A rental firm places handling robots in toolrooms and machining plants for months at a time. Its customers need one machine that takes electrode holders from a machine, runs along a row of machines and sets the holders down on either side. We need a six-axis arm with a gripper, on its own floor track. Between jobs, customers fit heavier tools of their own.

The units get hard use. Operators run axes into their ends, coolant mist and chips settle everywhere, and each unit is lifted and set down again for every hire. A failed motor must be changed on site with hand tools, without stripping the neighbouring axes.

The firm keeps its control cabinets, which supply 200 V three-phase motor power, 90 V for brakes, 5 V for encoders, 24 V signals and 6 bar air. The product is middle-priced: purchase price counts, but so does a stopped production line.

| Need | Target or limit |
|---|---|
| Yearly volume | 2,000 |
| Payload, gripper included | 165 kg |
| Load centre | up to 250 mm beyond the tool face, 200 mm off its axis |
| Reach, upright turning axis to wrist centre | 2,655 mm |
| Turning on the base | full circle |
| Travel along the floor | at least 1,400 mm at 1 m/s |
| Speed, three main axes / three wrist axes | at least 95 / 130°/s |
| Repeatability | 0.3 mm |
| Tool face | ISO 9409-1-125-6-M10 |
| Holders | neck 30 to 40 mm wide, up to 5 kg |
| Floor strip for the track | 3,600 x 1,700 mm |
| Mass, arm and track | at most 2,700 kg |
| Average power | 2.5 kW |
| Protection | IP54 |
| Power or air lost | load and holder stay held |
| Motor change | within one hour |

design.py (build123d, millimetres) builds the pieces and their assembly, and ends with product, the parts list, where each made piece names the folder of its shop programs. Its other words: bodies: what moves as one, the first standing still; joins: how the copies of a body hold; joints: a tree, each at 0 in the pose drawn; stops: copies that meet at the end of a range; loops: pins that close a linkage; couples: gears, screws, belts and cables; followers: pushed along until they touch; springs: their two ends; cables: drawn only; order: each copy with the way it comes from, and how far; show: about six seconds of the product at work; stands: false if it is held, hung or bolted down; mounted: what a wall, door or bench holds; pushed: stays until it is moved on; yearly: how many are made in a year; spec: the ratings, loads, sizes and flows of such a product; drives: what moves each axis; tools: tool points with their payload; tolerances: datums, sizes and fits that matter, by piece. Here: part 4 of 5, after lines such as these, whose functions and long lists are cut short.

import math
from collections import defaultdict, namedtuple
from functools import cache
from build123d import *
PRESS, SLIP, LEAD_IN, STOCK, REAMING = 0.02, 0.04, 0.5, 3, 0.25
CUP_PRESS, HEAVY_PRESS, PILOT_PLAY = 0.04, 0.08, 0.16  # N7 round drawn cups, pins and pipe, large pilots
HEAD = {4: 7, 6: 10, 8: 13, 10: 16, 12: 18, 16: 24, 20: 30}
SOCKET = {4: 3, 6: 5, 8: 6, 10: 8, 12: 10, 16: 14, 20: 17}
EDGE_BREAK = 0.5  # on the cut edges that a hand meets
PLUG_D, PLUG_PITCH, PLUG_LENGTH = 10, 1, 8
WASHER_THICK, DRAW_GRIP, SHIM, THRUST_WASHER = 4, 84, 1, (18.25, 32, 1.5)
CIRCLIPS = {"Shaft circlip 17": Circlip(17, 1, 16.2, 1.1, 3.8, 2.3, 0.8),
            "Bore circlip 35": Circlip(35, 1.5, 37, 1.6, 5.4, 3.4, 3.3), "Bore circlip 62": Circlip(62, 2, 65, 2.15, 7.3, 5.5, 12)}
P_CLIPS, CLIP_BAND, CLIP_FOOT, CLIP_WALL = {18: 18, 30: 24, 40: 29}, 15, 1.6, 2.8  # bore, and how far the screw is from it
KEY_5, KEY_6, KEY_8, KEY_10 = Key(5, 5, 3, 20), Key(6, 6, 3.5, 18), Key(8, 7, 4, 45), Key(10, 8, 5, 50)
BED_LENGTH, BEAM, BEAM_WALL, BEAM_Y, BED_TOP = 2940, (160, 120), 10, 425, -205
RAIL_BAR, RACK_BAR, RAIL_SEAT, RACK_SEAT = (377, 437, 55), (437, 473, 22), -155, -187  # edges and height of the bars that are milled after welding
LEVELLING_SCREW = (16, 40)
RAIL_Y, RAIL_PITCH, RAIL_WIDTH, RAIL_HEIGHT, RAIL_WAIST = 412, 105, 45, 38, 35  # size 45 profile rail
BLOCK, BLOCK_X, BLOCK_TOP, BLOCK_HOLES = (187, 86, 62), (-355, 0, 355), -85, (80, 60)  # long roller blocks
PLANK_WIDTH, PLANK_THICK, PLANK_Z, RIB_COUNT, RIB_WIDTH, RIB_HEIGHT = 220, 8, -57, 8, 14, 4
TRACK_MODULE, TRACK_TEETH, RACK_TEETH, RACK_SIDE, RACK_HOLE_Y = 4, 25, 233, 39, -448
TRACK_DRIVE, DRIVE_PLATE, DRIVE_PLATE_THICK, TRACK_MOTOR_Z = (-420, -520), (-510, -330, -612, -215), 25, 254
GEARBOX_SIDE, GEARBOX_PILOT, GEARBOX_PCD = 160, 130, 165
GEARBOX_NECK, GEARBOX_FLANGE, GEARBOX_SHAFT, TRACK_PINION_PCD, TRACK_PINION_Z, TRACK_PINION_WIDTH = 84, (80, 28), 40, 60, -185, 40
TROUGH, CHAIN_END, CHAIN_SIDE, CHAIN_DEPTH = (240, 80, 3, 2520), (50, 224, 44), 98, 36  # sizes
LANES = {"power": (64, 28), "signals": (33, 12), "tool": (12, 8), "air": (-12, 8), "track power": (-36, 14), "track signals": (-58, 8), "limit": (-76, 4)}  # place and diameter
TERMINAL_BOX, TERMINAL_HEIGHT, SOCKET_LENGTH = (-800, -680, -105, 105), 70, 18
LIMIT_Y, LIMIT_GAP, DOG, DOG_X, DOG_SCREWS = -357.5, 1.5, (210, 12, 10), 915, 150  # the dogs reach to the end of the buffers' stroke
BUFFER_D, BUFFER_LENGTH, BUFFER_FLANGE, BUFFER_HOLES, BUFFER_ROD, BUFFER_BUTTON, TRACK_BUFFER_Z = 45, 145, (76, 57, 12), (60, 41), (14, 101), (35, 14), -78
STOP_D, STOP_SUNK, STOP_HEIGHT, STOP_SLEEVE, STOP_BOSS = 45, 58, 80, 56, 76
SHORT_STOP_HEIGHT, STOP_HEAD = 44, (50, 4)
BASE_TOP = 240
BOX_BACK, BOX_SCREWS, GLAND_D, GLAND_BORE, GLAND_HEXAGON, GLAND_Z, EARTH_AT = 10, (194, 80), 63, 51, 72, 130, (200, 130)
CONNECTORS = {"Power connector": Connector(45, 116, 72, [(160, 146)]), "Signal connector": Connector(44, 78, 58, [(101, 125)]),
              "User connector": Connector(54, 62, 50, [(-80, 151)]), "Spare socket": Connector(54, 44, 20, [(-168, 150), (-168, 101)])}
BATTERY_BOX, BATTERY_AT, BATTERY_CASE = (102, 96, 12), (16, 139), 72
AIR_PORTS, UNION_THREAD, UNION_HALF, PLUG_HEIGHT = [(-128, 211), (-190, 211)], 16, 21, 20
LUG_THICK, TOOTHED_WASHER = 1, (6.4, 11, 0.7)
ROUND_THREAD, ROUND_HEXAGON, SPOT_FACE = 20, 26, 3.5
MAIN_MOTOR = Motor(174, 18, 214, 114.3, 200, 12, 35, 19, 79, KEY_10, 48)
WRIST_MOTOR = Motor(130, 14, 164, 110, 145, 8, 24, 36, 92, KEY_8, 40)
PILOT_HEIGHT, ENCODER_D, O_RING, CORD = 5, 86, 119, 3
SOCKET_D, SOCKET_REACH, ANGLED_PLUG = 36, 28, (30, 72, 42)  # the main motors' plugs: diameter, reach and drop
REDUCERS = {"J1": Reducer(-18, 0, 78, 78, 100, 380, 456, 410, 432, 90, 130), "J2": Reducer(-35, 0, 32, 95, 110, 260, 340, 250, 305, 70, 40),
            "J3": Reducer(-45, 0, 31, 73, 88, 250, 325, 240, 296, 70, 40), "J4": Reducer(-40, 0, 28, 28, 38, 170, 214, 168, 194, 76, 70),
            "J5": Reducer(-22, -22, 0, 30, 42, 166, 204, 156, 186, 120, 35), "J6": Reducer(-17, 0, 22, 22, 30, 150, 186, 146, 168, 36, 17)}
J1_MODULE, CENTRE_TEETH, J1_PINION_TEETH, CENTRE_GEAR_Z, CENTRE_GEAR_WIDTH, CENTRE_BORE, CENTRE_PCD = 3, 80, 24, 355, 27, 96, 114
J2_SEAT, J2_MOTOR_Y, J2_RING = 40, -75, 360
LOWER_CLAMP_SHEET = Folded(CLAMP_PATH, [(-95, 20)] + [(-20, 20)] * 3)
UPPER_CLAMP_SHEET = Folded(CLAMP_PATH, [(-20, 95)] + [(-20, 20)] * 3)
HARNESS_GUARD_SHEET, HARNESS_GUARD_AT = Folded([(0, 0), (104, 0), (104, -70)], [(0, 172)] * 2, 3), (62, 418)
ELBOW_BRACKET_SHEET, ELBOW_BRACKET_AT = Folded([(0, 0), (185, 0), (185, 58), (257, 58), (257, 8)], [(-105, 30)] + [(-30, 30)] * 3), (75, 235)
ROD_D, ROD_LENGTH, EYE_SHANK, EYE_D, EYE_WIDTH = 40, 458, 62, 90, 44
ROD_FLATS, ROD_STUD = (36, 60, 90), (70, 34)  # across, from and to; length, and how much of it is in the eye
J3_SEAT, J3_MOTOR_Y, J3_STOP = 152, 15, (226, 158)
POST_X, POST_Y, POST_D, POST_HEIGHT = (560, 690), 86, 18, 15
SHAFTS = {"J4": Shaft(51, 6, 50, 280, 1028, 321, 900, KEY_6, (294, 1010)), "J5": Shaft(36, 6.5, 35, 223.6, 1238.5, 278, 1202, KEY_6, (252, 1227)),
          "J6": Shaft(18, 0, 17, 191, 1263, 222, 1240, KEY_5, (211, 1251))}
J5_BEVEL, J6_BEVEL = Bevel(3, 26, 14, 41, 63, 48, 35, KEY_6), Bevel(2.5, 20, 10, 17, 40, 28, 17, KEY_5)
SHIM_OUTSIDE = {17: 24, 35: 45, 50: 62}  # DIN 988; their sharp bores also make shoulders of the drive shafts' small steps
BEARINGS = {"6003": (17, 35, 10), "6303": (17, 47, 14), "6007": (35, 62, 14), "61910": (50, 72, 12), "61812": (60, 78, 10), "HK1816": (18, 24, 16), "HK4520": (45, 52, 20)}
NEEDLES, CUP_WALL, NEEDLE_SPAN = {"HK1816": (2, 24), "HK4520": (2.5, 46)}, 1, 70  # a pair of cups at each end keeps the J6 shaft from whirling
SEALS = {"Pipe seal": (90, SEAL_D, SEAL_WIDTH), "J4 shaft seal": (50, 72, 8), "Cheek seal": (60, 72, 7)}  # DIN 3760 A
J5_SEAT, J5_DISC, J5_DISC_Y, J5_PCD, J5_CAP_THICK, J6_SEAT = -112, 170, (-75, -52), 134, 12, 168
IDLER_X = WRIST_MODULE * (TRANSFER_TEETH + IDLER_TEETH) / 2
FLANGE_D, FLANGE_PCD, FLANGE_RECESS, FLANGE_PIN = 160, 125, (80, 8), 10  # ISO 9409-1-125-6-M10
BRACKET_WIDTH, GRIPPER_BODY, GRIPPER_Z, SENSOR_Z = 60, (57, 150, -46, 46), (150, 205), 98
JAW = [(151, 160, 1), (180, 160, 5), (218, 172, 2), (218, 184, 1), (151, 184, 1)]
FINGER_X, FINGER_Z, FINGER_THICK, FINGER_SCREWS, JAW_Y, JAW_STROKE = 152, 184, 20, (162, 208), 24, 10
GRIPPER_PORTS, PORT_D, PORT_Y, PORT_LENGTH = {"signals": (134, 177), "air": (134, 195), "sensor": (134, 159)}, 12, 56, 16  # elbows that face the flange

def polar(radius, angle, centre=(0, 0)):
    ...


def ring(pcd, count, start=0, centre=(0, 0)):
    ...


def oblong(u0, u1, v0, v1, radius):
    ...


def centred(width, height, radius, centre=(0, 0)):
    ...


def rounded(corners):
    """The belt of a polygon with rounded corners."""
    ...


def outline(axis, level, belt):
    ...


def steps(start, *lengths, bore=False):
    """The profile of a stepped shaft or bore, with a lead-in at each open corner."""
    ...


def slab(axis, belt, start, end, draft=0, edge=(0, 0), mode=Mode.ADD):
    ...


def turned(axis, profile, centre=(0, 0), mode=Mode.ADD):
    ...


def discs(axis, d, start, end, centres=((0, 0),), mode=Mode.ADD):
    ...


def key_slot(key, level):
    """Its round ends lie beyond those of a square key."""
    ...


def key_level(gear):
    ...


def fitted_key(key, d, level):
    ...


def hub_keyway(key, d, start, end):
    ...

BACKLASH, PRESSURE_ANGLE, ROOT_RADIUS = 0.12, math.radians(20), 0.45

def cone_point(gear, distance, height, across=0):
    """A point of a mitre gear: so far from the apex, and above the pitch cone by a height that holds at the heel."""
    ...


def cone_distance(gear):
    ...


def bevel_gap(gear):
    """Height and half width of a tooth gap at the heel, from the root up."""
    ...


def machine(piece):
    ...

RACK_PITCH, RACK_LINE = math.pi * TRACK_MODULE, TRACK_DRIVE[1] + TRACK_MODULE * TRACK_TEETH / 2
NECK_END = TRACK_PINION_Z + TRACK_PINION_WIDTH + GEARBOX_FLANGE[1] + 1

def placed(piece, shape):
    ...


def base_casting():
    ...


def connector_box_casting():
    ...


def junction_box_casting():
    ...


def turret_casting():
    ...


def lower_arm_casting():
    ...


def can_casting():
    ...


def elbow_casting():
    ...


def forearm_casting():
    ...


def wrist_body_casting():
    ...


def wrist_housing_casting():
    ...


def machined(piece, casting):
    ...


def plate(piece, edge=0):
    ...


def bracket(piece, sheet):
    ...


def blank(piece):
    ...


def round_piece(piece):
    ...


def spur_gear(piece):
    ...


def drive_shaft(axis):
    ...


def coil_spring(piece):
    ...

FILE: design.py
def beam(piece):
    with BuildPart() as part:
        with BuildSketch():
            RectangleRounded(*BEAM, 2 * BEAM_WALL)
            RectangleRounded(BEAM[0] - 2 * BEAM_WALL, BEAM[1] - 2 * BEAM_WALL, BEAM_WALL, mode=Mode.SUBTRACT)
        extrude(amount=BED_LENGTH / 2, both=True)
        chamfer(faces().filter_by(Axis.Z).edges(), EDGE_BREAK)
        machine(piece)
    return part.part


SMALL_NEEDLE_SEAT = BEARINGS["HK1816"][1] - PRESS
NEEDLE_SEATS = [[(SMALL_NEEDLE_SEAT / 2 + LEAD_IN, mouth), *[(SMALL_NEEDLE_SEAT / 2, mouth + way * depth) for depth in (LEAD_IN, 1 + NEEDLE_SPAN + BEARINGS["HK1816"][2])]]
                for mouth, way in ((SHAFTS["J5"].start, 1), (SHAFTS["J5"].end, -1))]
PLANK_SECTION = [(0.5, 0), (PLANK_WIDTH - 0.5, 0), (PLANK_WIDTH - 0.5, PLANK_THICK),
                 *[((k - 0.5) * PLANK_WIDTH / RIB_COUNT + across, PLANK_THICK + rise) for k in range(RIB_COUNT, 0, -1)
                   for across, rise in ((RIB_WIDTH / 2, 0), (RIB_WIDTH / 2 - 2, RIB_HEIGHT), (2 - RIB_WIDTH / 2, RIB_HEIGHT), (-RIB_WIDTH / 2, 0))], (0.5, PLANK_THICK)]
COVER_EDGE = 4
SENSOR_LENGTH, SENSOR_REACH = 74, {"Part sensor": 40, "Limit sensor": -PLANK_Z - PLANK_THICK - DOG[2] - LIMIT_GAP}


# ---------------------------------------------------------------- made pieces
def make_track_cover():
    with BuildPart() as part:
        with BuildSketch(Plane.YZ):
            Polygon(*PLANK_SECTION, align=None)
        extrude(amount=BED_LENGTH / 2, both=True)
        machine("Track cover")
    return part.part


def make_balancer_rod():
    with BuildPart() as part:
        discs("Z", ROD_D, 0, ROD_LENGTH)
        machine("Balancer rod")
    return part.part


def make_sleeper():
    return plate("Sleeper")


def make_lifting_lug():
    return plate("Lifting lug")


def make_bed_tie():
    return plate("Bed tie")


def make_bed_end_plate():
    return plate("Bed end plate")


def make_bed_beam():
    return beam("Bed beam")


def make_rack_beam():
    return beam("Rack beam")


def make_rail_bar():
    return plate("Rail bar")


def make_rack_bar():
    return plate("Rack bar")


def make_block_saddle():
    return plate("Block saddle")


def make_carriage_plate():
    return plate("Carriage plate")


def make_pinion_guard():
    return plate("Pinion guard")


def make_drive_plate():
    return plate("Drive plate")


def make_base():
    return machined("Base", base_casting())


def make_connector_box():
    return machined("Connector box", connector_box_casting())


def make_connector_panel():
    return plate("Connector panel")


def make_turret():
    return machined("Turret", turret_casting())


def make_lower_arm():
    return machined("Lower arm", lower_arm_casting())


def make_balancer_can():
    return machined("Balancer can", can_casting())


def make_elbow_housing():
    return machined("Elbow housing", elbow_casting())


def make_junction_box():
    return machined("Junction box", junction_box_casting())


def make_forearm():
    return machined("Forearm", forearm_casting())


def make_wrist_body():
    return machined("Wrist body", wrist_body_casting())


def make_wrist_housing():
    return machined("Wrist housing", wrist_housing_casting())


def make_chain_arm():
    return plate("Chain arm")


def make_harness_plate():
    return plate("Harness plate")


def make_limit_dog():
    return plate("Limit dog")


def make_panel_gasket():
    return plate("Panel gasket")


def make_lid_gasket():
    return plate("Lid gasket")


def make_wrist_gasket():
    return plate("Wrist gasket")


def make_stop_pin():
    return round_piece("Stop pin")


def make_short_stop_pin():
    return round_piece("Short stop pin")


def make_stop_slider():
    return plate("Stop slider")


def make_slider_keeper():
    return plate("Slider keeper")


def make_arm_cover():
    return plate("Arm cover")


def make_junction_box_lid():
    return plate("Junction box lid")


def make_cable_plate():
    return plate("Cable plate")


def make_balancer_front_plate():
    return plate("Balancer front plate")


def make_balancer_rear_cover():
    return plate("Balancer rear cover")


def make_harness_guard():
    return bracket("Harness guard", HARNESS_GUARD_SHEET)


def make_lower_harness_clamp():
    return bracket("Lower harness clamp", LOWER_CLAMP_SHEET)


def make_upper_harness_clamp():
    return bracket("Upper harness clamp", UPPER_CLAMP_SHEET)


def make_elbow_harness_bracket():
    return bracket("Elbow harness bracket", ELBOW_BRACKET_SHEET)


def make_large_end_washer():
    return plate("Large end washer")


def make_small_end_washer():
    return plate("Small end washer")


def make_track_pinion():
    return spur_gear("Track pinion")


def make_centre_gear():
    return spur_gear("Centre gear")


def make_j1_pinion():
    return spur_gear("J1 pinion")


def make_j4_shaft_gear():
    return spur_gear("J4 shaft gear")


def make_j5_shaft_gear():
    return spur_gear("J5 shaft gear")


def make_j6_shaft_gear():
    return spur_gear("J6 shaft gear")


def make_end_pinion():
    return spur_gear("End pinion")


def make_middle_pinion():
    return spur_gear("Middle pinion")


def make_j6_pinion():
    return spur_gear("J6 pinion")


def make_transfer_gear():
    return spur_gear("Transfer gear")


def make_idler_gear():
    return spur_gear("Idler gear")


def make_j4_shaft():
    return drive_shaft("J4")


def make_j5_shaft():
    return drive_shaft("J5")


def make_j6_shaft():
    return drive_shaft("J6")


def make_cable_pipe():
    return round_piece("Cable pipe")


def make_pinion_quill():
    return round_piece("Pinion quill")


def make_bearing_sleeve():
    return round_piece("Bearing sleeve")


def make_moving_plate():
    return round_piece("Moving plate")


def make_cross_shaft():
    return round_piece("Cross shaft")


def make_idler_pin():
    return round_piece("Idler pin")


def make_crank_pin():
    return round_piece("Crank pin")


def make_trunnion_pin():
    return round_piece("Trunnion pin")


def make_tool_flange():
    return round_piece("Tool flange")


def make_rod_guide():
    return round_piece("Rod guide")


def make_rod_eye():
    return plate("Rod eye")


def make_outer_spring():
    return coil_spring("Outer spring")


def make_inner_spring():
    return coil_spring("Inner spring")


def make_core_spring():
    return coil_spring("Core spring")


def make_j5_cap():
    return round_piece("J5 cap")


def make_wrist_cover():
    return plate("Wrist cover", COVER_EDGE)


def make_gripper_adapter():
    return plate("Gripper adapter")


def make_gripper_bracket():
    return plate("Gripper bracket")


def make_gripper_finger():
    return plate("Gripper finger")


# ---------------------------------------------------------------- bought pieces
def octagon(side, chamfer, radius=3):
    a, b = side / 2, side / 2 - chamfer
    return rounded([(u, v, radius) for u, v in ((a, -b), (a, b), (b, a), (-b, a), (-a, b), (-a, -b), (-b, -a), (b, -a))])


def motor_stator(piece, motor):
    """Flange, wound stator and end shields, with the power socket on +X."""
    with BuildPart() as part:
        slab("Z", octagon(motor.side, 9), 0, motor.flange)
        slab("Z", octagon(motor.side - 4, 0.18 * motor.side), motor.flange, motor.length)
        slab("Z", octagon(motor.side, 0.18 * motor.side), 0.7 * motor.length, motor.length)
        discs("Z", HEAD[motor.screw] + 6, motor.flange, motor.length, ring(motor.pcd, 4, 45), Mode.SUBTRACT)
        discs("Z", motor.pilot - SLIP, -PILOT_HEIGHT, 0)
        discs("X", SOCKET_D, motor.side / 2 - 5, motor.side / 2 + SOCKET_REACH, [(0, motor.length - 30)])
        if motor is MAIN_MOTOR:
            d, reach, drop = ANGLED_PLUG
            turned("X", [(0, motor.side / 2), (d / 2, motor.side / 2), (d / 2, motor.side / 2 + reach + 22, 8), (0, motor.side / 2 + reach + 22)], (0, motor.length - 30))
            discs("Z", d - 4, motor.length - 30 - drop, motor.length - 30, [(motor.side / 2 + reach, 0)])
        turned("Z", [(O_RING / 2 - 0.5, 0), (O_RING / 2 + CORD + 0.6, 0), (O_RING / 2 + CORD + 0.6, 0.8 * CORD), (O_RING / 2 - 0.5, 0.8 * CORD)], mode=Mode.SUBTRACT)
        discs("Z", motor.shaft + 5 + SLIP, -PILOT_HEIGHT, motor.length, mode=Mode.SUBTRACT)
        discs("Z", 0.6 * motor.side + 1, 30, motor.length - 70, mode=Mode.SUBTRACT)
        discs("Z", 0.7 * motor.side, motor.length - 50, motor.length - 10, mode=Mode.SUBTRACT)
        machine(piece)
    return part.part


def motor_rotor(piece, motor):
    with BuildPart() as part:
        discs("Z", motor.shaft - 0.02, -motor.reach, -motor.shoulder)
        discs("Z", motor.shaft + 5, -motor.shoulder, motor.length + 8)
        discs("Z", 0.6 * motor.side, 30.1, motor.length - 70.1)
        fitted_key(motor.key, motor.shaft, -(motor.reach + motor.shoulder) / 2)
        machine(piece)
    return part.part


def motor_brake(motor):
    with BuildPart() as part:
        discs("Z", 0.7 * motor.side - SLIP, motor.length - 50, motor.length - 10)
        discs("Z", motor.shaft + 6, 0, motor.length, mode=Mode.SUBTRACT)
    return part.part


def motor_encoder(motor):
    """The end cover and the encoder's cap, with the signal socket on +X."""
    with BuildPart() as part:
        slab("Z", octagon(motor.side - 2, 0.18 * motor.side, 6), motor.length, motor.length + 12, edge=(0, 4))
        discs("Z", HEAD[motor.screw] + 6, motor.length, motor.length + 12, ring(motor.pcd, 4, 45), Mode.SUBTRACT)
        slab("Z", octagon(ENCODER_D, 20, 10), motor.length + 12, motor.length + motor.cap, edge=(0, 5))
        discs("X", 18, ENCODER_D / 2 - 5, ENCODER_D / 2 + 16, [(0, motor.length + 26)])
        discs("Z", motor.shaft + 6, motor.length, motor.length + 9, mode=Mode.SUBTRACT)
    return part.part


def carrier(reducer, play):
    r, low, top = reducer.body / 2 - 14 + play, reducer.back + 8 - play, reducer.front
    rim = min(reducer.output / 2 - 2, (reducer.flange if reducer.flange_to == top else reducer.body) / 2 - 6) + play
    return [(0, low), (r + 5, low), (r + 5, low + 8 + 2 * play), (r, low + 8 + 2 * play), (r, top - 16 - play), (rim, top - 16 - play), (rim, top + 2), (0, top + 2)]


def pilot(d):
    return d - (PILOT_PLAY if d > 200 else SLIP)


def reducer_case(axis):
    reducer = REDUCERS[axis]
    with BuildPart() as part:
        discs("Z", pilot(reducer.body), reducer.back, reducer.front)
        discs("Z", reducer.flange, reducer.flange_from, reducer.flange_to)
        turned("Z", carrier(reducer, SLIP), mode=Mode.SUBTRACT)
        discs("Z", reducer.opening, reducer.back, reducer.back + 4.5 if axis in ("J5", "J6") else reducer.front, mode=Mode.SUBTRACT)
        if axis in ("J5", "J6"):  # the case carries the input's bearing
            discs("Z", reducer.bore + 2 * SLIP, reducer.back, reducer.front, mode=Mode.SUBTRACT)
        machine(f"{axis} reducer case")
    return part.part


def sun_level(reducer):
    return reducer.back + 30


def reducer_output(axis):
    reducer = REDUCERS[axis]
    with BuildPart() as part:
        turned("Z", carrier(reducer, 0))
        discs("Z", pilot(reducer.output), reducer.front + 2, reducer.face)
        discs("Z", reducer.bore + 2 * SLIP, reducer.back, reducer.face - (8 if axis == "J6" else 0), mode=Mode.SUBTRACT)
        if axis not in ("J2", "J3"):
            discs("Z", reducer.bore + 9, sun_level(reducer) - 8 - SLIP, sun_level(reducer) + SLIP, mode=Mode.SUBTRACT)
        machine(f"{axis} reducer output")
    return part.part


def reducer_input(axis):
    reducer = REDUCERS[axis]
    with BuildPart() as part:
        if axis not in ("J2", "J3"):
            discs("Z", reducer.bore + 8, sun_level(reducer) - 8, sun_level(reducer))
        if axis == "J1":  # a sleeve round the cable pipe
            discs("Z", reducer.bore - SLIP, 0, CENTRE_GEAR_Z + 3 - BASE_TOP)
            discs("Z", CENTRE_BORE, 0, CENTRE_GEAR_Z, mode=Mode.SUBTRACT)
        elif axis in ("J2", "J3"):  # a socket for the motor's shaft
            flange = J2_MOTOR_Y - J2_SEAT if axis == "J2" else J3_MOTOR_Y - J3_SEAT
            mouth, bottom = flange + MAIN_MOTOR.shoulder + 1, flange + MAIN_MOTOR.reach
            discs("Z", 56, mouth, bottom + 6)
            discs("Z", reducer.bore, bottom, bottom + DRAW_GRIP)
            discs("Z", MAIN_MOTOR.shaft, mouth, bottom, mode=Mode.SUBTRACT)
            hub_keyway(KEY_10, MAIN_MOTOR.shaft, mouth, bottom)
        elif axis == "J4":  # a sleeve on the outer shaft
            discs("Z", reducer.bore, reducer.back, 10)
            discs("Z", SHAFTS["J4"].seat + SLIP, reducer.back, 10, mode=Mode.SUBTRACT)
            hub_keyway(KEY_6, SHAFTS["J4"].seat, reducer.back, 10)
        else:  # a keyed stub for a bevel gear
            gear, apex, way = (J5_BEVEL, -J5_SEAT, -1) if axis == "J5" else (J6_BEVEL, 2 * IDLER_X - J6_SEAT, 1)
            discs("Z", gear.bore + PRESS, apex + way * gear.nose, -17 if axis == "J5" else 20)
            discs("Z", gear.bore + 7, apex + way * gear.back, apex + way * (gear.back + 1))
            slab("X", key_slot(gear.key, apex + way * key_level(gear)), gear.bore / 2 - gear.key.sunk, gear.bore, mode=Mode.SUBTRACT)
        machine(f"{axis} reducer input")
    return part.part


def bevel_gear(piece, gear):
    side, sections = bevel_gap(gear), []
    for distance in (cone_distance(gear) - gear.width - 6, cone_distance(gear) + 1):
        left, right = ([cone_point(gear, distance, height, sign * half) for height, half in (side[0], *side[2:])] for sign in (1, -1))
        sections.append(Wire([Edge.make_three_point_arc(*left), Edge.make_line(left[2], right[2]), Edge.make_three_point_arc(*right[::-1]), Edge.make_line(right[0], left[0])]))
    gap = Solid.make_loft(sections, ruled=True)
    with BuildPart() as part:
        blank(piece)
        machine(piece)
        hub_keyway(gear.key, gear.bore, 0, gear.back)
        add([Rot(0, 0, 360 * (k + 0.5) / gear.teeth) * gap for k in range(gear.teeth)], mode=Mode.SUBTRACT)
    return part.part

def needle_cup(size):
    (bore, outside, width), (needle, _) = BEARINGS[size], NEEDLES[size]
    with BuildPart() as cup:
        Cylinder(outside / 2, width)
        fillet(cup.edges().filter_by(GeomType.CIRCLE), 0.8 * CUP_WALL)  # drawn and rolled over
        Cylinder(outside / 2 - CUP_WALL, width - 2 * CUP_WALL, mode=Mode.SUBTRACT)
        Cylinder(bore / 2 + 0.2 * needle, width, mode=Mode.SUBTRACT)  # the lips keep the cage in
    return Pos(0, 0, width / 2) * cup.part


def needle_cage(size):
    (bore, _, width), (needle, count) = BEARINGS[size], NEEDLES[size]
    middle, room = (bore + needle) / 2, width - 2 * CUP_WALL
    with BuildPart() as needles:
        Cylinder(middle + 0.25 * needle, room - 0.2)  # the cage
        Cylinder(middle - 0.2 * needle, room, mode=Mode.SUBTRACT)
        with PolarLocations(middle, count):
            Cylinder(needle / 2 - 0.01, room - 0.4 * needle - 0.6)
    return Pos(0, 0, width / 2) * needles.part


def bearing_ring(size, outer):
    bore, outside, width = BEARINGS[size]
    if size in NEEDLES:
        return needle_cup(size) if outer else needle_cage(size)
    depth, play = (outside - bore) / 2, SLIP * outer
    land, race = bore / 2 + 0.33 * depth + play, bore / 2 + 0.7 * depth + play
    edge = outside / 2 if outer else bore / 2
    with BuildPart() as part:
        side = [(edge, 0), *([(race, 0), (race, 0.5), (land, 0.5)] if outer else [(land, 0)]), (land, 0.2 * width - play), (race, 0.2 * width - play)]  # the seals lie back
        turned("Z", side + [(radius, width - level) for radius, level in side[::-1]])
    return part.part


def parallel_key(key):
    with BuildPart() as part:
        slab("X", centred(key.width, key.length, 0), 0, key.height)
    return part.part


def hexagon(across, start, end, mode=Mode.ADD):
    slab("Z", [(*corner, 0) for corner in ring(across / math.cos(math.pi / 6), 6)], start, end, mode=mode)


def make_screw(size, length):
    """ISO 4762."""
    with BuildPart() as part:
        r, head = size / 2, HEAD[size] / 2
        turned("Z", [(0, -length), (r - 0.6, -length), (r, 0.6 - length), (r, 0), (head, 0), (head, 0.9 * size), (head - 0.09 * size, size), (0, size)])
        hexagon(SOCKET[size], 0.45 * size, size, Mode.SUBTRACT)
    return part.part


def panel_connector(piece):
    """A rectangular connector: bulkhead housing, insert, locking lever and, where it is plugged, the hood with its gland."""
    width, height, depth, _ = CONNECTORS[piece]
    with BuildPart() as part:
        slab("X", centred(width, height, 4), 0, -5)
        slab("X", centred(width - 14, height - 24, 2), 0, 20)
        slab("X", centred(width - 8, height - 19, 5), -5, -depth, edge=(0, 3))
        slab("X", centred(width + 2, height / 3, 2), -8, -17)
        if piece == "Spare socket":
            slab("X", centred(width - 18, height - 28, 2), -8, -depth, mode=Mode.SUBTRACT)
        else:
            discs("X", min(width - 14, 0.4 * height), -depth, -depth - 18)
        machine(piece)
    return part.part


def make_battery_box():
    with BuildPart() as part:
        slab("X", centred(*BATTERY_BOX[:2], 14), 0, -BATTERY_BOX[2], edge=(0, 2))
        slab("X", centred(BATTERY_CASE, BATTERY_CASE, 6), 0, 68)
        machine("Battery box")
    return part.part


def make_terminal_box():
    with BuildPart() as part:
        slab("Z", oblong(*TERMINAL_BOX, 8), 0, TERMINAL_HEIGHT, edge=(0, 3))
        for y, d in LANES.values():  # the sockets
            discs("X", d + 9, TERMINAL_BOX[0] - SOCKET_LENGTH, TERMINAL_BOX[1] + SOCKET_LENGTH, [(y, CHAIN_END[2] / 2)])
        machine("Terminal box")
    return part.part


def make_chain_trough():
    width, height, wall, length = TROUGH
    with BuildPart() as part:
        slab("X", oblong(-width / 2, width / 2, 0, height, 1), -length / 2, length / 2)
        slab("X", oblong(wall - width / 2, width / 2 - wall, wall, 2 * height, 2), -length / 2, length / 2, mode=Mode.SUBTRACT)
        machine("Chain trough")
    return part.part


def make_chain_end():
    with BuildPart() as part:
        slab("Z", centred(*CHAIN_END[:2], 4), 0, CHAIN_END[2], edge=(0, 2))
        for y, d in LANES.values():
            discs("X", d, -CHAIN_END[0], CHAIN_END[0], [(y, CHAIN_END[2] / 2)], Mode.SUBTRACT)
        machine("Chain end")
    return part.part


def make_harness_gland():
    with BuildPart() as part:
        discs("Z", GLAND_D, -14, 0)
        hexagon(GLAND_HEXAGON, 0, 20)
        discs("Z", GLAND_BORE, -14, 20, mode=Mode.SUBTRACT)
    return part.part


def make_gland_nut():
    with BuildPart() as part:
        hexagon(GLAND_HEXAGON, 0, 8)
        discs("Z", GLAND_D, 0, 8, mode=Mode.SUBTRACT)
    return part.part


def make_earth_lug():
    with BuildPart() as part:
        slab("Z", [(0, 0, 6), (14, 0, 3)], 0, LUG_THICK)
        discs("X", 6.4, 11, 24, [(0, 3.4)])
        machine("Earth lug")
    return part.part


def clip_centre(bore):
    return -P_CLIPS[bore], bore / 2 + CLIP_WALL


def p_clip(bore):
    """The screw is at the origin; band and lining are one solid."""
    with BuildPart() as part:
        discs("Y", bore + 2 * CLIP_WALL, -CLIP_BAND / 2, CLIP_BAND / 2, [clip_centre(bore)])
        slab("Z", oblong(-P_CLIPS[bore], CLIP_BAND / 2, -CLIP_BAND / 2, CLIP_BAND / 2, 0), 0, CLIP_FOOT)
        discs("Y", bore, -CLIP_BAND, CLIP_BAND, [clip_centre(bore)], Mode.SUBTRACT)
        machine(f"P-clip {bore}")
    return part.part


def circlip(piece):
    clip = CIRCLIPS[piece]
    seat, way = clip.groove / 2, 1 if clip.groove < clip.d else -1
    with BuildPart() as part:
        with BuildSketch() as flat:
            for radius, centre, mode in sorted([(seat, 0, -way), (seat + way * 0.8 * clip.back, way * 0.2 * clip.back, way)], reverse=True):
                with Locations((0, centre)):  # the ring thins towards its lugs
                    Circle(radius, mode=Mode.ADD if mode > 0 else Mode.SUBTRACT)
            middle = seat + way * (clip.lug / 2 + 0.05)
            lugs = [polar(middle, side * math.degrees(clip.lug / middle) - 90) for side in (-1, 1)]
            Polygon((0, 0), *[(3 * u, 3 * v) for u, v in lugs], align=None, mode=Mode.SUBTRACT)
            with Locations(lugs):
                Circle(clip.lug / 2 - 0.05)
                Circle(0.2 * clip.lug, mode=Mode.SUBTRACT)  # for the pliers
        extrude(flat.sketch, clip.thick)
    return part.part


def flat_ring(bore, outside, thick):
    with BuildPart() as part:
        discs("Z", outside, 0, thick)
        discs("Z", bore, 0, thick, mode=Mode.SUBTRACT)
    return part.part


def make_set_screw(size, length):
    """ISO 4026."""
    with BuildPart() as part:
        turned("Z", [(0, -length), (size / 3, -length), (size / 2, size / 6 - length), (size / 2, 0), (0, 0)])
        hexagon(size / 2, -0.4 * size, 0, Mode.SUBTRACT)
    return part.part


def make_round_connector():
    with BuildPart() as part:
        discs("Z", ROUND_THREAD, -12, 0)
        hexagon(ROUND_HEXAGON, 0, 8)
        discs("Z", ROUND_HEXAGON - 2, 8, PLUG_HEIGHT)
    return part.part


def make_air_fitting():
    with BuildPart() as part:
        discs("Z", UNION_THREAD, -UNION_HALF, UNION_HALF)
        hexagon(19, 0, 6)
        discs("Z", 6, -UNION_HALF, UNION_HALF, mode=Mode.SUBTRACT)
        for side in (-1, 1):
            discs("Z", LANES["air"][1], side * 3, side * UNION_HALF, mode=Mode.SUBTRACT)
    return part.part


def rail_section(play):
    half = [(RAIL_WIDTH / 2, -play), (RAIL_WIDTH / 2, 12), (RAIL_WAIST / 2, 17), (RAIL_WAIST / 2, 23), (RAIL_WIDTH / 2, 28), (RAIL_WIDTH / 2, RAIL_HEIGHT + play)]
    return [(y + play, z, 0) for y, z in half] + [(-y - play, z, 0) for y, z in half[::-1]]


def make_profile_rail():
    with BuildPart() as part:
        slab("X", rail_section(0), -BED_LENGTH / 2 + 2, BED_LENGTH / 2 - 2)
        machine("Profile rail")
    return part.part


def make_rail_block():
    with BuildPart() as part:
        slab("Z", centred(*BLOCK[:2], 3), BLOCK_TOP - RAIL_SEAT - BLOCK[2], BLOCK_TOP - RAIL_SEAT)
        slab("X", rail_section(SLIP), -BLOCK[0], BLOCK[0], mode=Mode.SUBTRACT)
        machine("Rail block")
    return part.part


def make_rack():
    slope, half = math.tan(PRESSURE_ANGLE), RACK_PITCH / 4 + BACKLASH / 2
    with BuildPart() as part:
        with BuildSketch():
            with Locations((0, RACK_SIDE / 2 - TRACK_MODULE)):
                Rectangle(RACK_TEETH * RACK_PITCH, RACK_SIDE)
            with GridLocations(RACK_PITCH, 1, RACK_TEETH, 1):
                Polygon(*[(side * (half - y * slope), y) for side, y in ((1, -TRACK_MODULE), (1, 1.25 * TRACK_MODULE), (-1, 1.25 * TRACK_MODULE), (-1, -TRACK_MODULE))], align=None, mode=Mode.SUBTRACT)
        extrude(amount=RACK_SIDE)
        machine("Rack")
    return part.part


def make_track_gearbox_case():
    with BuildPart() as part:
        loft([outline("Z", z, octagon(side, 12)) for z, side in ((DRIVE_PLATE_THICK, GEARBOX_SIDE), (125, GEARBOX_SIDE), (145, 140), (185, 140))], ruled=True)
        discs("Z", 150, 185, TRACK_MOTOR_Z - 28)
        slab("Z", octagon(MAIN_MOTOR.side, 9), TRACK_MOTOR_Z - 28, TRACK_MOTOR_Z)
        discs("Z", GEARBOX_PILOT - SLIP, 10, DRIVE_PLATE_THICK)
        discs("Z", GEARBOX_NECK, NECK_END, 10)  # the neck with the output bearings
        discs("Z", MAIN_MOTOR.pilot, TRACK_MOTOR_Z - PILOT_HEIGHT - 2, TRACK_MOTOR_Z, mode=Mode.SUBTRACT)
        discs("Z", 50 + 2 * SLIP, NECK_END, 60, mode=Mode.SUBTRACT)
        discs("Z", 110 + 2 * SLIP, 60 - SLIP, 140 + SLIP, mode=Mode.SUBTRACT)
        discs("Z", 60 + 2 * SLIP, 140, TRACK_MOTOR_Z, mode=Mode.SUBTRACT)
        machine("Track gearbox case")
    return part.part


def make_track_gearbox_output():
    face = TRACK_PINION_Z + TRACK_PINION_WIDTH
    with BuildPart() as part:
        turned("Z", [(0, face - 12), *steps(face - 12, (GEARBOX_SHAFT - PRESS, face), (GEARBOX_FLANGE[0], face + GEARBOX_FLANGE[1]), (50, 60), (110, 120)), (0, 120)])
        machine("Track gearbox output")
    return part.part


def make_track_gearbox_input():
    mouth, bottom = TRACK_MOTOR_Z - MAIN_MOTOR.shoulder, TRACK_MOTOR_Z - MAIN_MOTOR.reach - 2
    with BuildPart() as part:
        discs("Z", 110, 120 + SLIP, 140)
        discs("Z", 60, 140, mouth)
        discs("Z", MAIN_MOTOR.shaft, bottom, mouth, mode=Mode.SUBTRACT)
        hub_keyway(KEY_10, MAIN_MOTOR.shaft, bottom, mouth)
    return part.part


def make_stop_buffer():
    """The flange face is at 0; body, rod and button are one solid, with the rod out."""
    (rod, reach), (button, thick) = BUFFER_ROD, BUFFER_BUTTON
    with BuildPart() as part:
        slab("Z", centred(*BUFFER_FLANGE[:2], 4), 0, BUFFER_FLANGE[2])
        turned("Z", [(0, -reach), *steps(-reach, (button, thick - reach), (rod, 0), (BUFFER_D, BUFFER_LENGTH)), (0, BUFFER_LENGTH)])
        machine("Stop buffer")
    return part.part


def lip_seal(piece):
    shaft, outside, width = SEALS[piece]
    lip, rim = shaft / 2 - 0.05, outside / 2
    with BuildPart() as part:
        turned("Z", [(rim, 0), (rim, width), (lip + 1.5, width), (lip, width / 3), (lip, width / 4), (lip + 2.5, width / 6), (lip + 3, 0.75 * width), (rim - 2, 0.75 * width), (rim - 2, 0)])
    return part.part


def o_ring(bore, cord):
    with BuildPart() as part:
        Torus((bore + cord) / 2, cord / 2)
    return part.part


def make_grease_plug():
    with BuildPart() as part:
        turned("Z", [(0, -PLUG_LENGTH), *steps(-PLUG_LENGTH, (PLUG_D, 0)), (0, 0)])
        hexagon(5, -4, 0, Mode.SUBTRACT)
    return part.part


def make_rod_stud():
    with BuildPart() as part:
        discs("Z", 20, -ROD_STUD[0], 0)
    return part.part


def make_cable_post():
    with BuildPart() as part:
        discs("Z", POST_D, 0, POST_HEIGHT)
        machine("Cable post")
    return part.part


def dowel_pin(d, length):
    with BuildPart() as part:
        turned("Z", [(0, 0), *steps(0, (d, length)), (0, length)])
    return part.part


def locating_pin(d, length, diamond=True):
    shank, head, sunk, land, waist = (d + PRESS) / 2, (d - PRESS) / 2, length / 2, d / 12, d / 3
    with BuildPart() as part:
        turned("Z", [(0, 0), (d / 2 - LEAD_IN, 0), (shank, LEAD_IN), (shank, sunk), (head, sunk), (head, length - 2), (d / 2 - LEAD_IN, length), (0, length)])
        for side in (-1, 1) if diamond else ():
            with BuildSketch(Plane.XY.offset(sunk)) as relief:
                Polygon(*[(side * x, side * y) for x, y in ((waist, 0), (land, -d / 2), (d, -d / 2), (d, d / 2), (land, d / 2))], align=None)
            extrude(relief.sketch, length, dir=(0, 0, 1), mode=Mode.SUBTRACT)
    return part.part


def jaw_guide(play):
    """The T that a jaw runs in."""
    x, z = GRIPPER_BODY[1], 172
    half = [(x + 2, 5 + play), (x - 8 + play, 5 + play), (x - 8 + play, 10 + play), (x - 18 - play, 10 + play)]
    return [(u, z + v, 0) for u, v in half] + [(u, z - v, 0) for u, v in half[::-1]]


def make_gripper_body():
    with BuildPart() as part:
        slab("Z", oblong(*GRIPPER_BODY, 4), *GRIPPER_Z, edge=(0, 2))
        for side in (-1, 1):
            slab("Y", jaw_guide(SLIP), side * (JAW_Y - 10), side * (JAW_Y + 10 + JAW_STROKE), mode=Mode.SUBTRACT)
        discs("Y", PORT_D, GRIPPER_BODY[2], GRIPPER_BODY[2] - 12, [(100, 168), (100, 192)])  # exhaust silencers
        discs("Y", PORT_D + 2, GRIPPER_BODY[3], PORT_Y + 8, GRIPPER_PORTS.values())
        for x, z in GRIPPER_PORTS.values():
            discs("X", PORT_D, x - PORT_LENGTH, x, [(PORT_Y, z)])
        machine("Gripper body")
    return part.part


def make_gripper_jaw():
    with BuildPart() as part:
        slab("Y", rounded(JAW), -10, 10)
        slab("Y", jaw_guide(0), -10, 10)
        machine("Gripper jaw")
    return part.part


def proximity_sensor(piece):
    """The lock nut is at the origin."""
    with BuildPart() as part:
        discs("Z", 12, -SENSOR_REACH[piece], SENSOR_LENGTH - SENSOR_REACH[piece])
        hexagon(17, 0, 4)
    return part.part


if __name__ == "__main__":
    assembly = Compound(children=[
        *placed("Sleeper", make_sleeper()),  # Sleeper
        *placed("Lifting lug", make_lifting_lug()),  # Lifting lug
        *placed("Levelling screw", make_set_screw(*LEVELLING_SCREW)),  # Levelling screw
        *placed("Bed beam", make_bed_beam()),  # Bed beam
        *placed("Rack beam", make_rack_beam()),  # Rack beam
        *placed("Rail bar", make_rail_bar()),  # Rail bar
        *placed("Rack bar", make_rack_bar()),  # Rack bar
        *placed("Bed tie", make_bed_tie()),  # Bed tie
        *placed("Bed end plate", make_bed_end_plate()),  # Bed end plate
        *placed("Profile rail", make_profile_rail()),  # Profile rail
        *placed("Rail block", make_rail_block()),  # Rail block
        *placed("Block saddle", make_block_saddle()),  # Block saddle
        *placed("Rack", make_rack()),  # Rack
        *placed("Track cover", make_track_cover()),  # Track cover
        *placed("Stop buffer", make_stop_buffer()),  # Stop buffer
        *placed("Limit dog", make_limit_dog()),  # Limit dog
        *placed("Limit sensor", proximity_sensor("Limit sensor")),  # Limit sensor
        *placed("Chain trough", make_chain_trough()),  # Chain trough
        *placed("Terminal box", make_terminal_box()),  # Terminal box
        *placed("Chain end", make_chain_end()),  # Chain end
        *placed("Carriage plate", make_carriage_plate()),  # Carriage plate
        *placed("Drive plate", make_drive_plate()),  # Drive plate
        *placed("Pinion guard", make_pinion_guard()),  # Pinion guard
        *placed("Chain arm", make_chain_arm()),  # Chain arm
        *placed("Base", make_base()),  # Base
        *placed("Connector box", make_connector_box()),  # Connector box
        *placed("Harness plate", make_harness_plate()),  # Harness plate
        *placed("Panel gasket", make_panel_gasket()),  # Panel gasket
        *placed("Connector panel", make_connector_panel()),  # Connector panel
        *placed("Track gearbox case", make_track_gearbox_case()),  # Track gearbox case
        *placed("Track gearbox output", make_track_gearbox_output()),  # Track gearbox output
        *placed("Track gearbox input", make_track_gearbox_input()),  # Track gearbox input
        *placed("Track pinion", make_track_pinion()),  # Track pinion
        *placed("Large end washer", make_large_end_washer()),  # Large end washer
        *placed("Main motor stator", motor_stator("Main motor stator", MAIN_MOTOR)),  # Main motor stator
        *placed("Main motor rotor", motor_rotor("Main motor rotor", MAIN_MOTOR)),  # Main motor rotor
        *placed("Main motor brake", motor_brake(MAIN_MOTOR)),  # Main motor brake
        *placed("Main motor encoder", motor_encoder(MAIN_MOTOR)),  # Main motor encoder
        *placed("O-ring 119x3", o_ring(119, 3)),  # O-ring 119x3
        *placed("Power connector", panel_connector("Power connector")),  # Power connector
        *placed("Signal connector", panel_connector("Signal connector")),  # Signal connector
        *placed("User connector", panel_connector("User connector")),  # User connector
        *placed("Spare socket", panel_connector("Spare socket")),  # Spare socket
        *placed("Battery box", make_battery_box()),  # Battery box
        *placed("Air fitting", make_air_fitting()),  # Air fitting
        *placed("Harness gland", make_harness_gland()),  # Harness gland
        *placed("Gland nut", make_gland_nut()),  # Gland nut
        *placed("Toothed washer", flat_ring(*TOOTHED_WASHER)),  # Toothed washer
        *placed("Earth lug", make_earth_lug()),  # Earth lug
        *placed("J1 reducer case", reducer_case("J1")),  # J1 reducer case
        *placed("J1 reducer output", reducer_output("J1")),  # J1 reducer output
        *placed("J1 reducer input", reducer_input("J1")),  # J1 reducer input
        *placed("O-ring 390x3", o_ring(390, 3)),  # O-ring 390x3
        *placed("Cable pipe", make_cable_pipe()),  # Cable pipe
        *placed("Centre gear", make_centre_gear()),  # Centre gear
        *placed("Turret", make_turret()),  # Turret
        *placed("Pipe seal", lip_seal("Pipe seal")),  # Pipe seal
        *placed("J1 pinion", make_j1_pinion()),  # J1 pinion
        *placed("Harness guard", make_harness_guard()),  # Harness guard
        *placed("Cable plate", make_cable_plate()),  # Cable plate
        *placed("P-clip 40", p_clip(40)),  # P-clip 40
        *placed("P-clip 30", p_clip(30)),  # P-clip 30
        *placed("J2 reducer case", reducer_case("J2")),  # J2 reducer case
        *placed("J2 reducer output", reducer_output("J2")),  # J2 reducer output
        *placed("J2 reducer input", reducer_input("J2")),  # J2 reducer input
        *placed("O-ring 270x3", o_ring(270, 3)),  # O-ring 270x3
        *placed("O-ring 160x3", o_ring(160, 3)),  # O-ring 160x3
        *placed("Stop pin", make_stop_pin()),  # Stop pin
        *placed("Stop sleeve", flat_ring(STOP_D - 1, STOP_SLEEVE, STOP_HEIGHT)),  # Stop sleeve
        *placed("Short stop pin", make_short_stop_pin()),  # Short stop pin
        *placed("Short stop sleeve", flat_ring(STOP_D - 1, STOP_SLEEVE, SHORT_STOP_HEIGHT)),  # Short stop sleeve
        *placed("Stop slider", make_stop_slider()),  # Stop slider
        *placed("Slider keeper", make_slider_keeper()),  # Slider keeper
        *placed("Lower arm", make_lower_arm()),  # Lower arm
        *placed("Arm cover", make_arm_cover()),  # Arm cover
        *placed("Lower harness clamp", make_lower_harness_clamp()),  # Lower harness clamp
        *placed("Upper harness clamp", make_upper_harness_clamp()),  # Upper harness clamp
        *placed("Crank pin", make_crank_pin()),  # Crank pin
        *placed("Trunnion pin", make_trunnion_pin()),  # Trunnion pin
        *placed("Balancer can", make_balancer_can()),  # Balancer can
        *placed("Balancer front plate", make_balancer_front_plate()),  # Balancer front plate
        *placed("Balancer rear cover", make_balancer_rear_cover()),  # Balancer rear cover
        *placed("Rod guide", make_rod_guide()),  # Rod guide
        *placed("Outer spring", make_outer_spring()),  # Outer spring
        *placed("Inner spring", make_inner_spring()),  # Inner spring
        *placed("Core spring", make_core_spring()),  # Core spring
        *placed("Rod eye", make_rod_eye()),  # Rod eye
        *placed("Balancer rod", make_balancer_rod()),  # Balancer rod
        *placed("Moving plate", make_moving_plate()),  # Moving plate
        *placed("Rod stud", make_rod_stud()),  # Rod stud
        *placed("Bearing HK4520 inner", bearing_ring("HK4520", outer=False)),  # Bearing HK4520 inner
        *placed("Bearing HK4520 outer", bearing_ring("HK4520", outer=True)),  # Bearing HK4520 outer
        *placed("Elbow housing", make_elbow_housing()),  # Elbow housing
        *placed("J3 reducer case", reducer_case("J3")),  # J3 reducer case
        *placed("J3 reducer output", reducer_output("J3")),  # J3 reducer output
        *placed("J3 reducer input", reducer_input("J3")),  # J3 reducer input
        *placed("O-ring 260x3", o_ring(260, 3)),  # O-ring 260x3
        *placed("Junction box", make_junction_box()),  # Junction box
        *placed("Lid gasket", make_lid_gasket()),  # Lid gasket
        *placed("Junction box lid", make_junction_box_lid()),  # Junction box lid
        *placed("Round connector", make_round_connector()),  # Round connector
        *placed("Elbow harness bracket", make_elbow_harness_bracket()),  # Elbow harness bracket
        *placed("Forearm", make_forearm()),  # Forearm
        *placed("Cable post", make_cable_post()),  # Cable post
        *placed("P-clip 18", p_clip(18)),  # P-clip 18
        *placed("J4 shaft", make_j4_shaft()),  # J4 shaft
        *placed("J4 shaft gear", make_j4_shaft_gear()),  # J4 shaft gear
        *placed("Key 6", parallel_key(KEY_6)),  # Key 6
        *placed("Wrist motor stator", motor_stator("Wrist motor stator", WRIST_MOTOR)),  # Wrist motor stator
        *placed("Wrist motor rotor", motor_rotor("Wrist motor rotor", WRIST_MOTOR)),  # Wrist motor rotor
        *placed("Wrist motor brake", motor_brake(WRIST_MOTOR)),  # Wrist motor brake
        *placed("Wrist motor encoder", motor_encoder(WRIST_MOTOR)),  # Wrist motor encoder
        *placed("End pinion", make_end_pinion()),  # End pinion
        *placed("Small end washer", make_small_end_washer()),  # Small end washer
        *placed("J5 shaft", make_j5_shaft()),  # J5 shaft
        *placed("J5 shaft gear", make_j5_shaft_gear()),  # J5 shaft gear
        *placed("Middle pinion", make_middle_pinion()),  # Middle pinion
        *placed("J6 pinion", make_j6_pinion()),  # J6 pinion
        *placed("J6 shaft", make_j6_shaft()),  # J6 shaft
        *placed("J6 shaft gear", make_j6_shaft_gear()),  # J6 shaft gear
        *placed("Key 5", parallel_key(KEY_5)),  # Key 5
        *placed("Thrust washer", flat_ring(*THRUST_WASHER)),  # Thrust washer
        *placed("Shim 50", flat_ring(50 + 0.1, SHIM_OUTSIDE[50], SHIM)),  # Shim 50
        *placed("J4 shaft seal", lip_seal("J4 shaft seal")),  # J4 shaft seal
        *placed("Bearing 61910 inner", bearing_ring("61910", outer=False)),  # Bearing 61910 inner
        *placed("Bearing 61910 outer", bearing_ring("61910", outer=True)),  # Bearing 61910 outer
        *placed("Bearing 6003 inner", bearing_ring("6003", outer=False)),  # Bearing 6003 inner
        *placed("Bearing 6003 outer", bearing_ring("6003", outer=True)),  # Bearing 6003 outer
        *placed("Bearing 6303 inner", bearing_ring("6303", outer=False)),  # Bearing 6303 inner
        *placed("Bearing 6303 outer", bearing_ring("6303", outer=True)),  # Bearing 6303 outer
        *placed("Bearing HK1816 inner", bearing_ring("HK1816", outer=False)),  # Bearing HK1816 inner
        *placed("Bearing HK1816 outer", bearing_ring("HK1816", outer=True)),  # Bearing HK1816 outer
        *placed("J4 reducer case", reducer_case("J4")),  # J4 reducer case
        *placed("J4 reducer output", reducer_output("J4")),  # J4 reducer output
        *placed("J4 reducer input", reducer_input("J4")),  # J4 reducer input
        *placed("O-ring 174x2", o_ring(174, 2)),  # O-ring 174x2
        *placed("Pinion quill", make_pinion_quill()),  # Pinion quill
        *placed("Bearing 6007 inner", bearing_ring("6007", outer=False)),  # Bearing 6007 inner
        *placed("Bearing 6007 outer", bearing_ring("6007", outer=True)),  # Bearing 6007 outer
        *placed("Bore circlip 62", circlip("Bore circlip 62")),  # Bore circlip 62
        *placed("Wrist body", make_wrist_body()),  # Wrist body
        *placed("Wrist housing", make_wrist_housing()),  # Wrist housing
        *placed("Wrist gasket", make_wrist_gasket()),  # Wrist gasket
        *placed("Wrist cover", make_wrist_cover()),  # Wrist cover
        *placed("J5 cap", make_j5_cap()),  # J5 cap
        *placed("J5 reducer case", reducer_case("J5")),  # J5 reducer case
        *placed("J5 reducer output", reducer_output("J5")),  # J5 reducer output
        *placed("J5 reducer input", reducer_input("J5")),  # J5 reducer input
        *placed("O-ring 168x2", o_ring(168, 2)),  # O-ring 168x2
        *placed("O-ring 100x3", o_ring(100, 3)),  # O-ring 100x3
        *placed("O-ring 152x2", o_ring(152, 2)),  # O-ring 152x2
        *placed("J6 reducer case", reducer_case("J6")),  # J6 reducer case
        *placed("J6 reducer output", reducer_output("J6")),  # J6 reducer output
        *placed("J6 reducer input", reducer_input("J6")),  # J6 reducer input
        *placed("Cross shaft", make_cross_shaft()),  # Cross shaft
        *placed("Bearing sleeve", make_bearing_sleeve()),  # Bearing sleeve
        *placed("Transfer gear", make_transfer_gear()),  # Transfer gear
        *placed("Shaft circlip 17", circlip("Shaft circlip 17")),  # Shaft circlip 17
        *placed("J5 bevel gear", bevel_gear("J5 bevel gear", J5_BEVEL)),  # J5 bevel gear
        *placed("Shim 35", flat_ring(35 + 0.1, SHIM_OUTSIDE[35], SHIM)),  # Shim 35
        *placed("J6 bevel gear", bevel_gear("J6 bevel gear", J6_BEVEL)),  # J6 bevel gear
        *placed("Shim 17", flat_ring(17 + 0.1, SHIM_OUTSIDE[17], SHIM)),  # Shim 17
        *placed("Bearing 61812 inner", bearing_ring("61812", outer=False)),  # Bearing 61812 inner
        *placed("Bearing 61812 outer", bearing_ring("61812", outer=True)),  # Bearing 61812 outer
        *placed("Cheek seal", lip_seal("Cheek seal")),  # Cheek seal
        *placed("Idler pin", make_idler_pin()),  # Idler pin
        *placed("Idler gear", make_idler_gear()),  # Idler gear
        *placed("Bore circlip 35", circlip("Bore circlip 35")),  # Bore circlip 35
        *placed("Tool flange", make_tool_flange()),  # Tool flange
        *placed("Flange dowel", dowel_pin(FLANGE_PIN, 24)),  # Flange dowel
        *placed("Gripper adapter", make_gripper_adapter()),  # Gripper adapter
        *placed("Gripper bracket", make_gripper_bracket()),  # Gripper bracket
        *placed("Gripper body", make_gripper_body()),  # Gripper body
        *placed("Part sensor", proximity_sensor("Part sensor")),  # Part sensor
        *placed("Gripper jaw", make_gripper_jaw()),  # Gripper jaw
        *placed("Gripper finger", make_gripper_finger()),  # Gripper finger
        *placed("Grease plug", make_grease_plug()),  # Grease plug
        *placed("Socket plug 14", dowel_pin(SOCKET[16] + HEAVY_PRESS, 8)),  # Socket plug 14
        *placed("Socket plug 17", dowel_pin(SOCKET[20] + HEAVY_PRESS, 10)),  # Socket plug 17
        *placed("Diamond pin 8x16", locating_pin(8, 16)),  # Diamond pin 8x16
        *placed("Diamond pin 10x20", locating_pin(10, 20)),  # Diamond pin 10x20
        *placed("Diamond pin 20x40", locating_pin(20, 40)),  # Diamond pin 20x40
        *placed("Locating pin 20x40", locating_pin(20, 40, diamond=False)),  # Locating pin 20x40
        *placed("Set screw M4x5 with thread lock", make_set_screw(4, 5)),  # Set screw M4x5 with thread lock
        *placed("Set screw M6x6 with thread lock", make_set_screw(6, 6)),  # Set screw M6x6 with thread lock
        *placed("Set screw M6x10 with thread lock", make_set_screw(6, 10)),  # Set screw M6x10 with thread lock
        *placed("Set screw M6x16 with thread lock", make_set_screw(6, 16)),  # Set screw M6x16 with thread lock
        *placed("Set screw M6x25 with thread lock", make_set_screw(6, 25)),  # Set screw M6x25 with thread lock
        *placed("Screw M4x10", make_screw(4, 10)),  # Screw M4x10
        *placed("Screw M4x16", make_screw(4, 16)),  # Screw M4x16
        *placed("Screw M6x10", make_screw(6, 10)),  # Screw M6x10
        *placed("Screw M6x10 with thread lock", make_screw(6, 10)),  # Screw M6x10 with thread lock
        *placed("Screw M6x12", make_screw(6, 12)),  # Screw M6x12
        *placed("Screw M6x16", make_screw(6, 16)),  # Screw M6x16
        *placed("Screw M6x16 with thread lock", make_screw(6, 16)),  # Screw M6x16 with thread lock
        *placed("Screw M6x20", make_screw(6, 20)),  # Screw M6x20
        *placed("Screw M6x25", make_screw(6, 25)),  # Screw M6x25
        *placed("Screw M6x60", make_screw(6, 60)),  # Screw M6x60
        *placed("Screw M8x16", make_screw(8, 16)),  # Screw M8x16
        *placed("Screw M8x16 with thread lock", make_screw(8, 16)),  # Screw M8x16 with thread lock
        *placed("Screw M8x20", make_screw(8, 20)),  # Screw M8x20
        *placed("Screw M8x20 with thread lock", make_screw(8, 20)),  # Screw M8x20 with thread lock
        *placed("Screw M8x25", make_screw(8, 25)),  # Screw M8x25
        *placed("Screw M8x25 with thread lock", make_screw(8, 25)),  # Screw M8x25 with thread lock
        *placed("Screw M8x30", make_screw(8, 30)),  # Screw M8x30
        *placed("Screw M8x35", make_screw(8, 35)),  # Screw M8x35
        *placed("Screw M8x45", make_screw(8, 45)),  # Screw M8x45
        *placed("Screw M8x100 with thread lock", make_screw(8, 100)),  # Screw M8x100 with thread lock
        *placed("Screw M10x25", make_screw(10, 25)),  # Screw M10x25
        *placed("Screw M10x30", make_screw(10, 30)),  # Screw M10x30
        *placed("Screw M10x35", make_screw(10, 35)),  # Screw M10x35
        *placed("Screw M10x50", make_screw(10, 50)),  # Screw M10x50
        *placed("Screw M10x55 with thread lock", make_screw(10, 55)),  # Screw M10x55 with thread lock
        *placed("Screw M12x35", make_screw(12, 35)),  # Screw M12x35
        *placed("Screw M12x40", make_screw(12, 40)),  # Screw M12x40
        *placed("Screw M12x45", make_screw(12, 45)),  # Screw M12x45
        *placed("Screw M12x50", make_screw(12, 50)),  # Screw M12x50
        *placed("Screw M12x55", make_screw(12, 55)),  # Screw M12x55
        *placed("Screw M12x80", make_screw(12, 80)),  # Screw M12x80
        *placed("Screw M16x40", make_screw(16, 40)),  # Screw M16x40
        *placed("Screw M16x55", make_screw(16, 55)),  # Screw M16x55
        *placed("Screw M16x60", make_screw(16, 60)),  # Screw M16x60
        *placed("Screw M16x80", make_screw(16, 80)),  # Screw M16x80
        *placed("Screw M20x55 with thread lock", make_screw(20, 55)),  # Screw M20x55 with thread lock
        *placed("Screw M20x60", make_screw(20, 60)),  # Screw M20x60
    ])

# ---------------------------------------------------------------- product
YELLOW, DARK, GREY, BLACK = "#e3cf08 paint", "#3c4144 paint", "#7f8d90 paint", "#17191b paint"
IRON, ALLOY, STEEL, THIN, GEAR = "ductile iron", "aluminium A356", "mild steel S235", "steel DC01", "case-hardening steel 16MnCr5"
MADE = {
    "Sleeper": (STEEL, DARK),
    "Lifting lug": (STEEL, DARK),
    "Bed tie": (STEEL, DARK),
    "Bed end plate": (STEEL, DARK),
    "Bed beam": (STEEL, DARK),
    "Rack beam": (STEEL, DARK),
    "Rail bar": (STEEL, DARK),
    "Rack bar": (STEEL, DARK),
    "Track cover": ("aluminium 6063-T6", "aluminium"),
    "Block saddle": ("steel C45", "blackened steel"),
    "Carriage plate": (STEEL, GREY),
    "Pinion guard": (STEEL, GREY),
    "Drive plate": (STEEL, DARK),
    "Base": (IRON, DARK),
    "Connector box": (ALLOY, DARK),
    "Connector panel": (THIN, DARK),
    "Turret": (IRON, YELLOW),
    "Lower arm": (IRON, YELLOW),
    "Balancer can": (IRON, YELLOW),
    "Elbow housing": (IRON, YELLOW),
    "Junction box": (ALLOY, YELLOW),
    "Forearm": (ALLOY, YELLOW),
    "Wrist body": (IRON, YELLOW),
    "Wrist housing": (IRON, YELLOW),
    "Chain arm": (STEEL, GREY),
    "Harness plate": (STEEL, DARK),
    "Limit dog": (STEEL, "blackened steel"),
    "Panel gasket": ("rubber", "black rubber"),
    "Lid gasket": ("rubber", "black rubber"),
    "Wrist gasket": ("rubber", "black rubber"),
    "Stop pin": ("alloy steel 42CrMo4", "blackened steel"),
    "Short stop pin": ("alloy steel 42CrMo4", "blackened steel"),
    "Stop slider": ("alloy steel 42CrMo4", "blackened steel"),
    "Slider keeper": (STEEL, "blackened steel"),
    "Arm cover": (THIN, YELLOW),
    "Junction box lid": (THIN, YELLOW),
    "Cable plate": (STEEL, YELLOW),
    "Balancer front plate": (STEEL, YELLOW),
    "Balancer rear cover": (STEEL, YELLOW),
    "Harness guard": (STEEL, YELLOW),
    "Lower harness clamp": (STEEL, YELLOW),
    "Upper harness clamp": (STEEL, YELLOW),
    "Elbow harness bracket": (STEEL, YELLOW),
    "Large end washer": (STEEL, "blackened steel"),
    "Small end washer": (STEEL, "blackened steel"),
    "Track pinion": (GEAR, "ground steel"),
    "Centre gear": (GEAR, "ground steel"),
    "J1 pinion": (GEAR, "ground steel"),
    "J4 shaft gear": (GEAR, "ground steel"),
    "J5 shaft gear": (GEAR, "ground steel"),
    "J6 shaft gear": (GEAR, "ground steel"),
    "End pinion": (GEAR, "ground steel"),
    "Middle pinion": (GEAR, "ground steel"),
    "J6 pinion": (GEAR, "ground steel"),
    "Transfer gear": (GEAR, "ground steel"),
    "Idler gear": (GEAR, "ground steel"),
    "J4 shaft": ("alloy steel 42CrMo4", "ground steel"),
    "J5 shaft": ("alloy steel 42CrMo4", "ground steel"),
    "J6 shaft": ("hardened shaft steel", "ground steel"),
    "Cable pipe": ("steel C45", "bright steel"),
    "Pinion quill": ("steel C45", "bright steel"),
    "Bearing sleeve": ("steel C45", "bright steel"),
    "Moving plate": ("steel C45", "bright steel"),
    "Cross shaft": ("alloy steel 42CrMo4", "bright steel"),
    "Idler pin": ("alloy steel 42CrMo4", "bright steel"),
    "Crank pin": (GEAR, "blackened steel"),
    "Trunnion pin": (GEAR, "blackened steel"),
    "Tool flange": ("steel C45", "blackened steel"),
    "Rod guide": ("phosphor bronze", "bronze"),
    "Balancer rod": ("hardened shaft steel", "chrome"),
    "Rod eye": ("steel C45", "blackened steel"),
    "Outer spring": ("spring steel", "blackened steel"),
    "Inner spring": ("spring steel", "blackened steel"),
    "Core spring": ("spring steel", "blackened steel"),
    "J5 cap": ("aluminium 6061-T6", YELLOW),
    "Wrist cover": ("aluminium 6061-T6", YELLOW),
    "Gripper adapter": ("aluminium 6061-T6", DARK),
    "Gripper bracket": ("aluminium 6061-T6", DARK),
    "Gripper finger": ("alloy steel 42CrMo4", "blackened steel"),
}


def folder(piece):
    return piece.lower().replace(" ", "_").replace("-", "_")
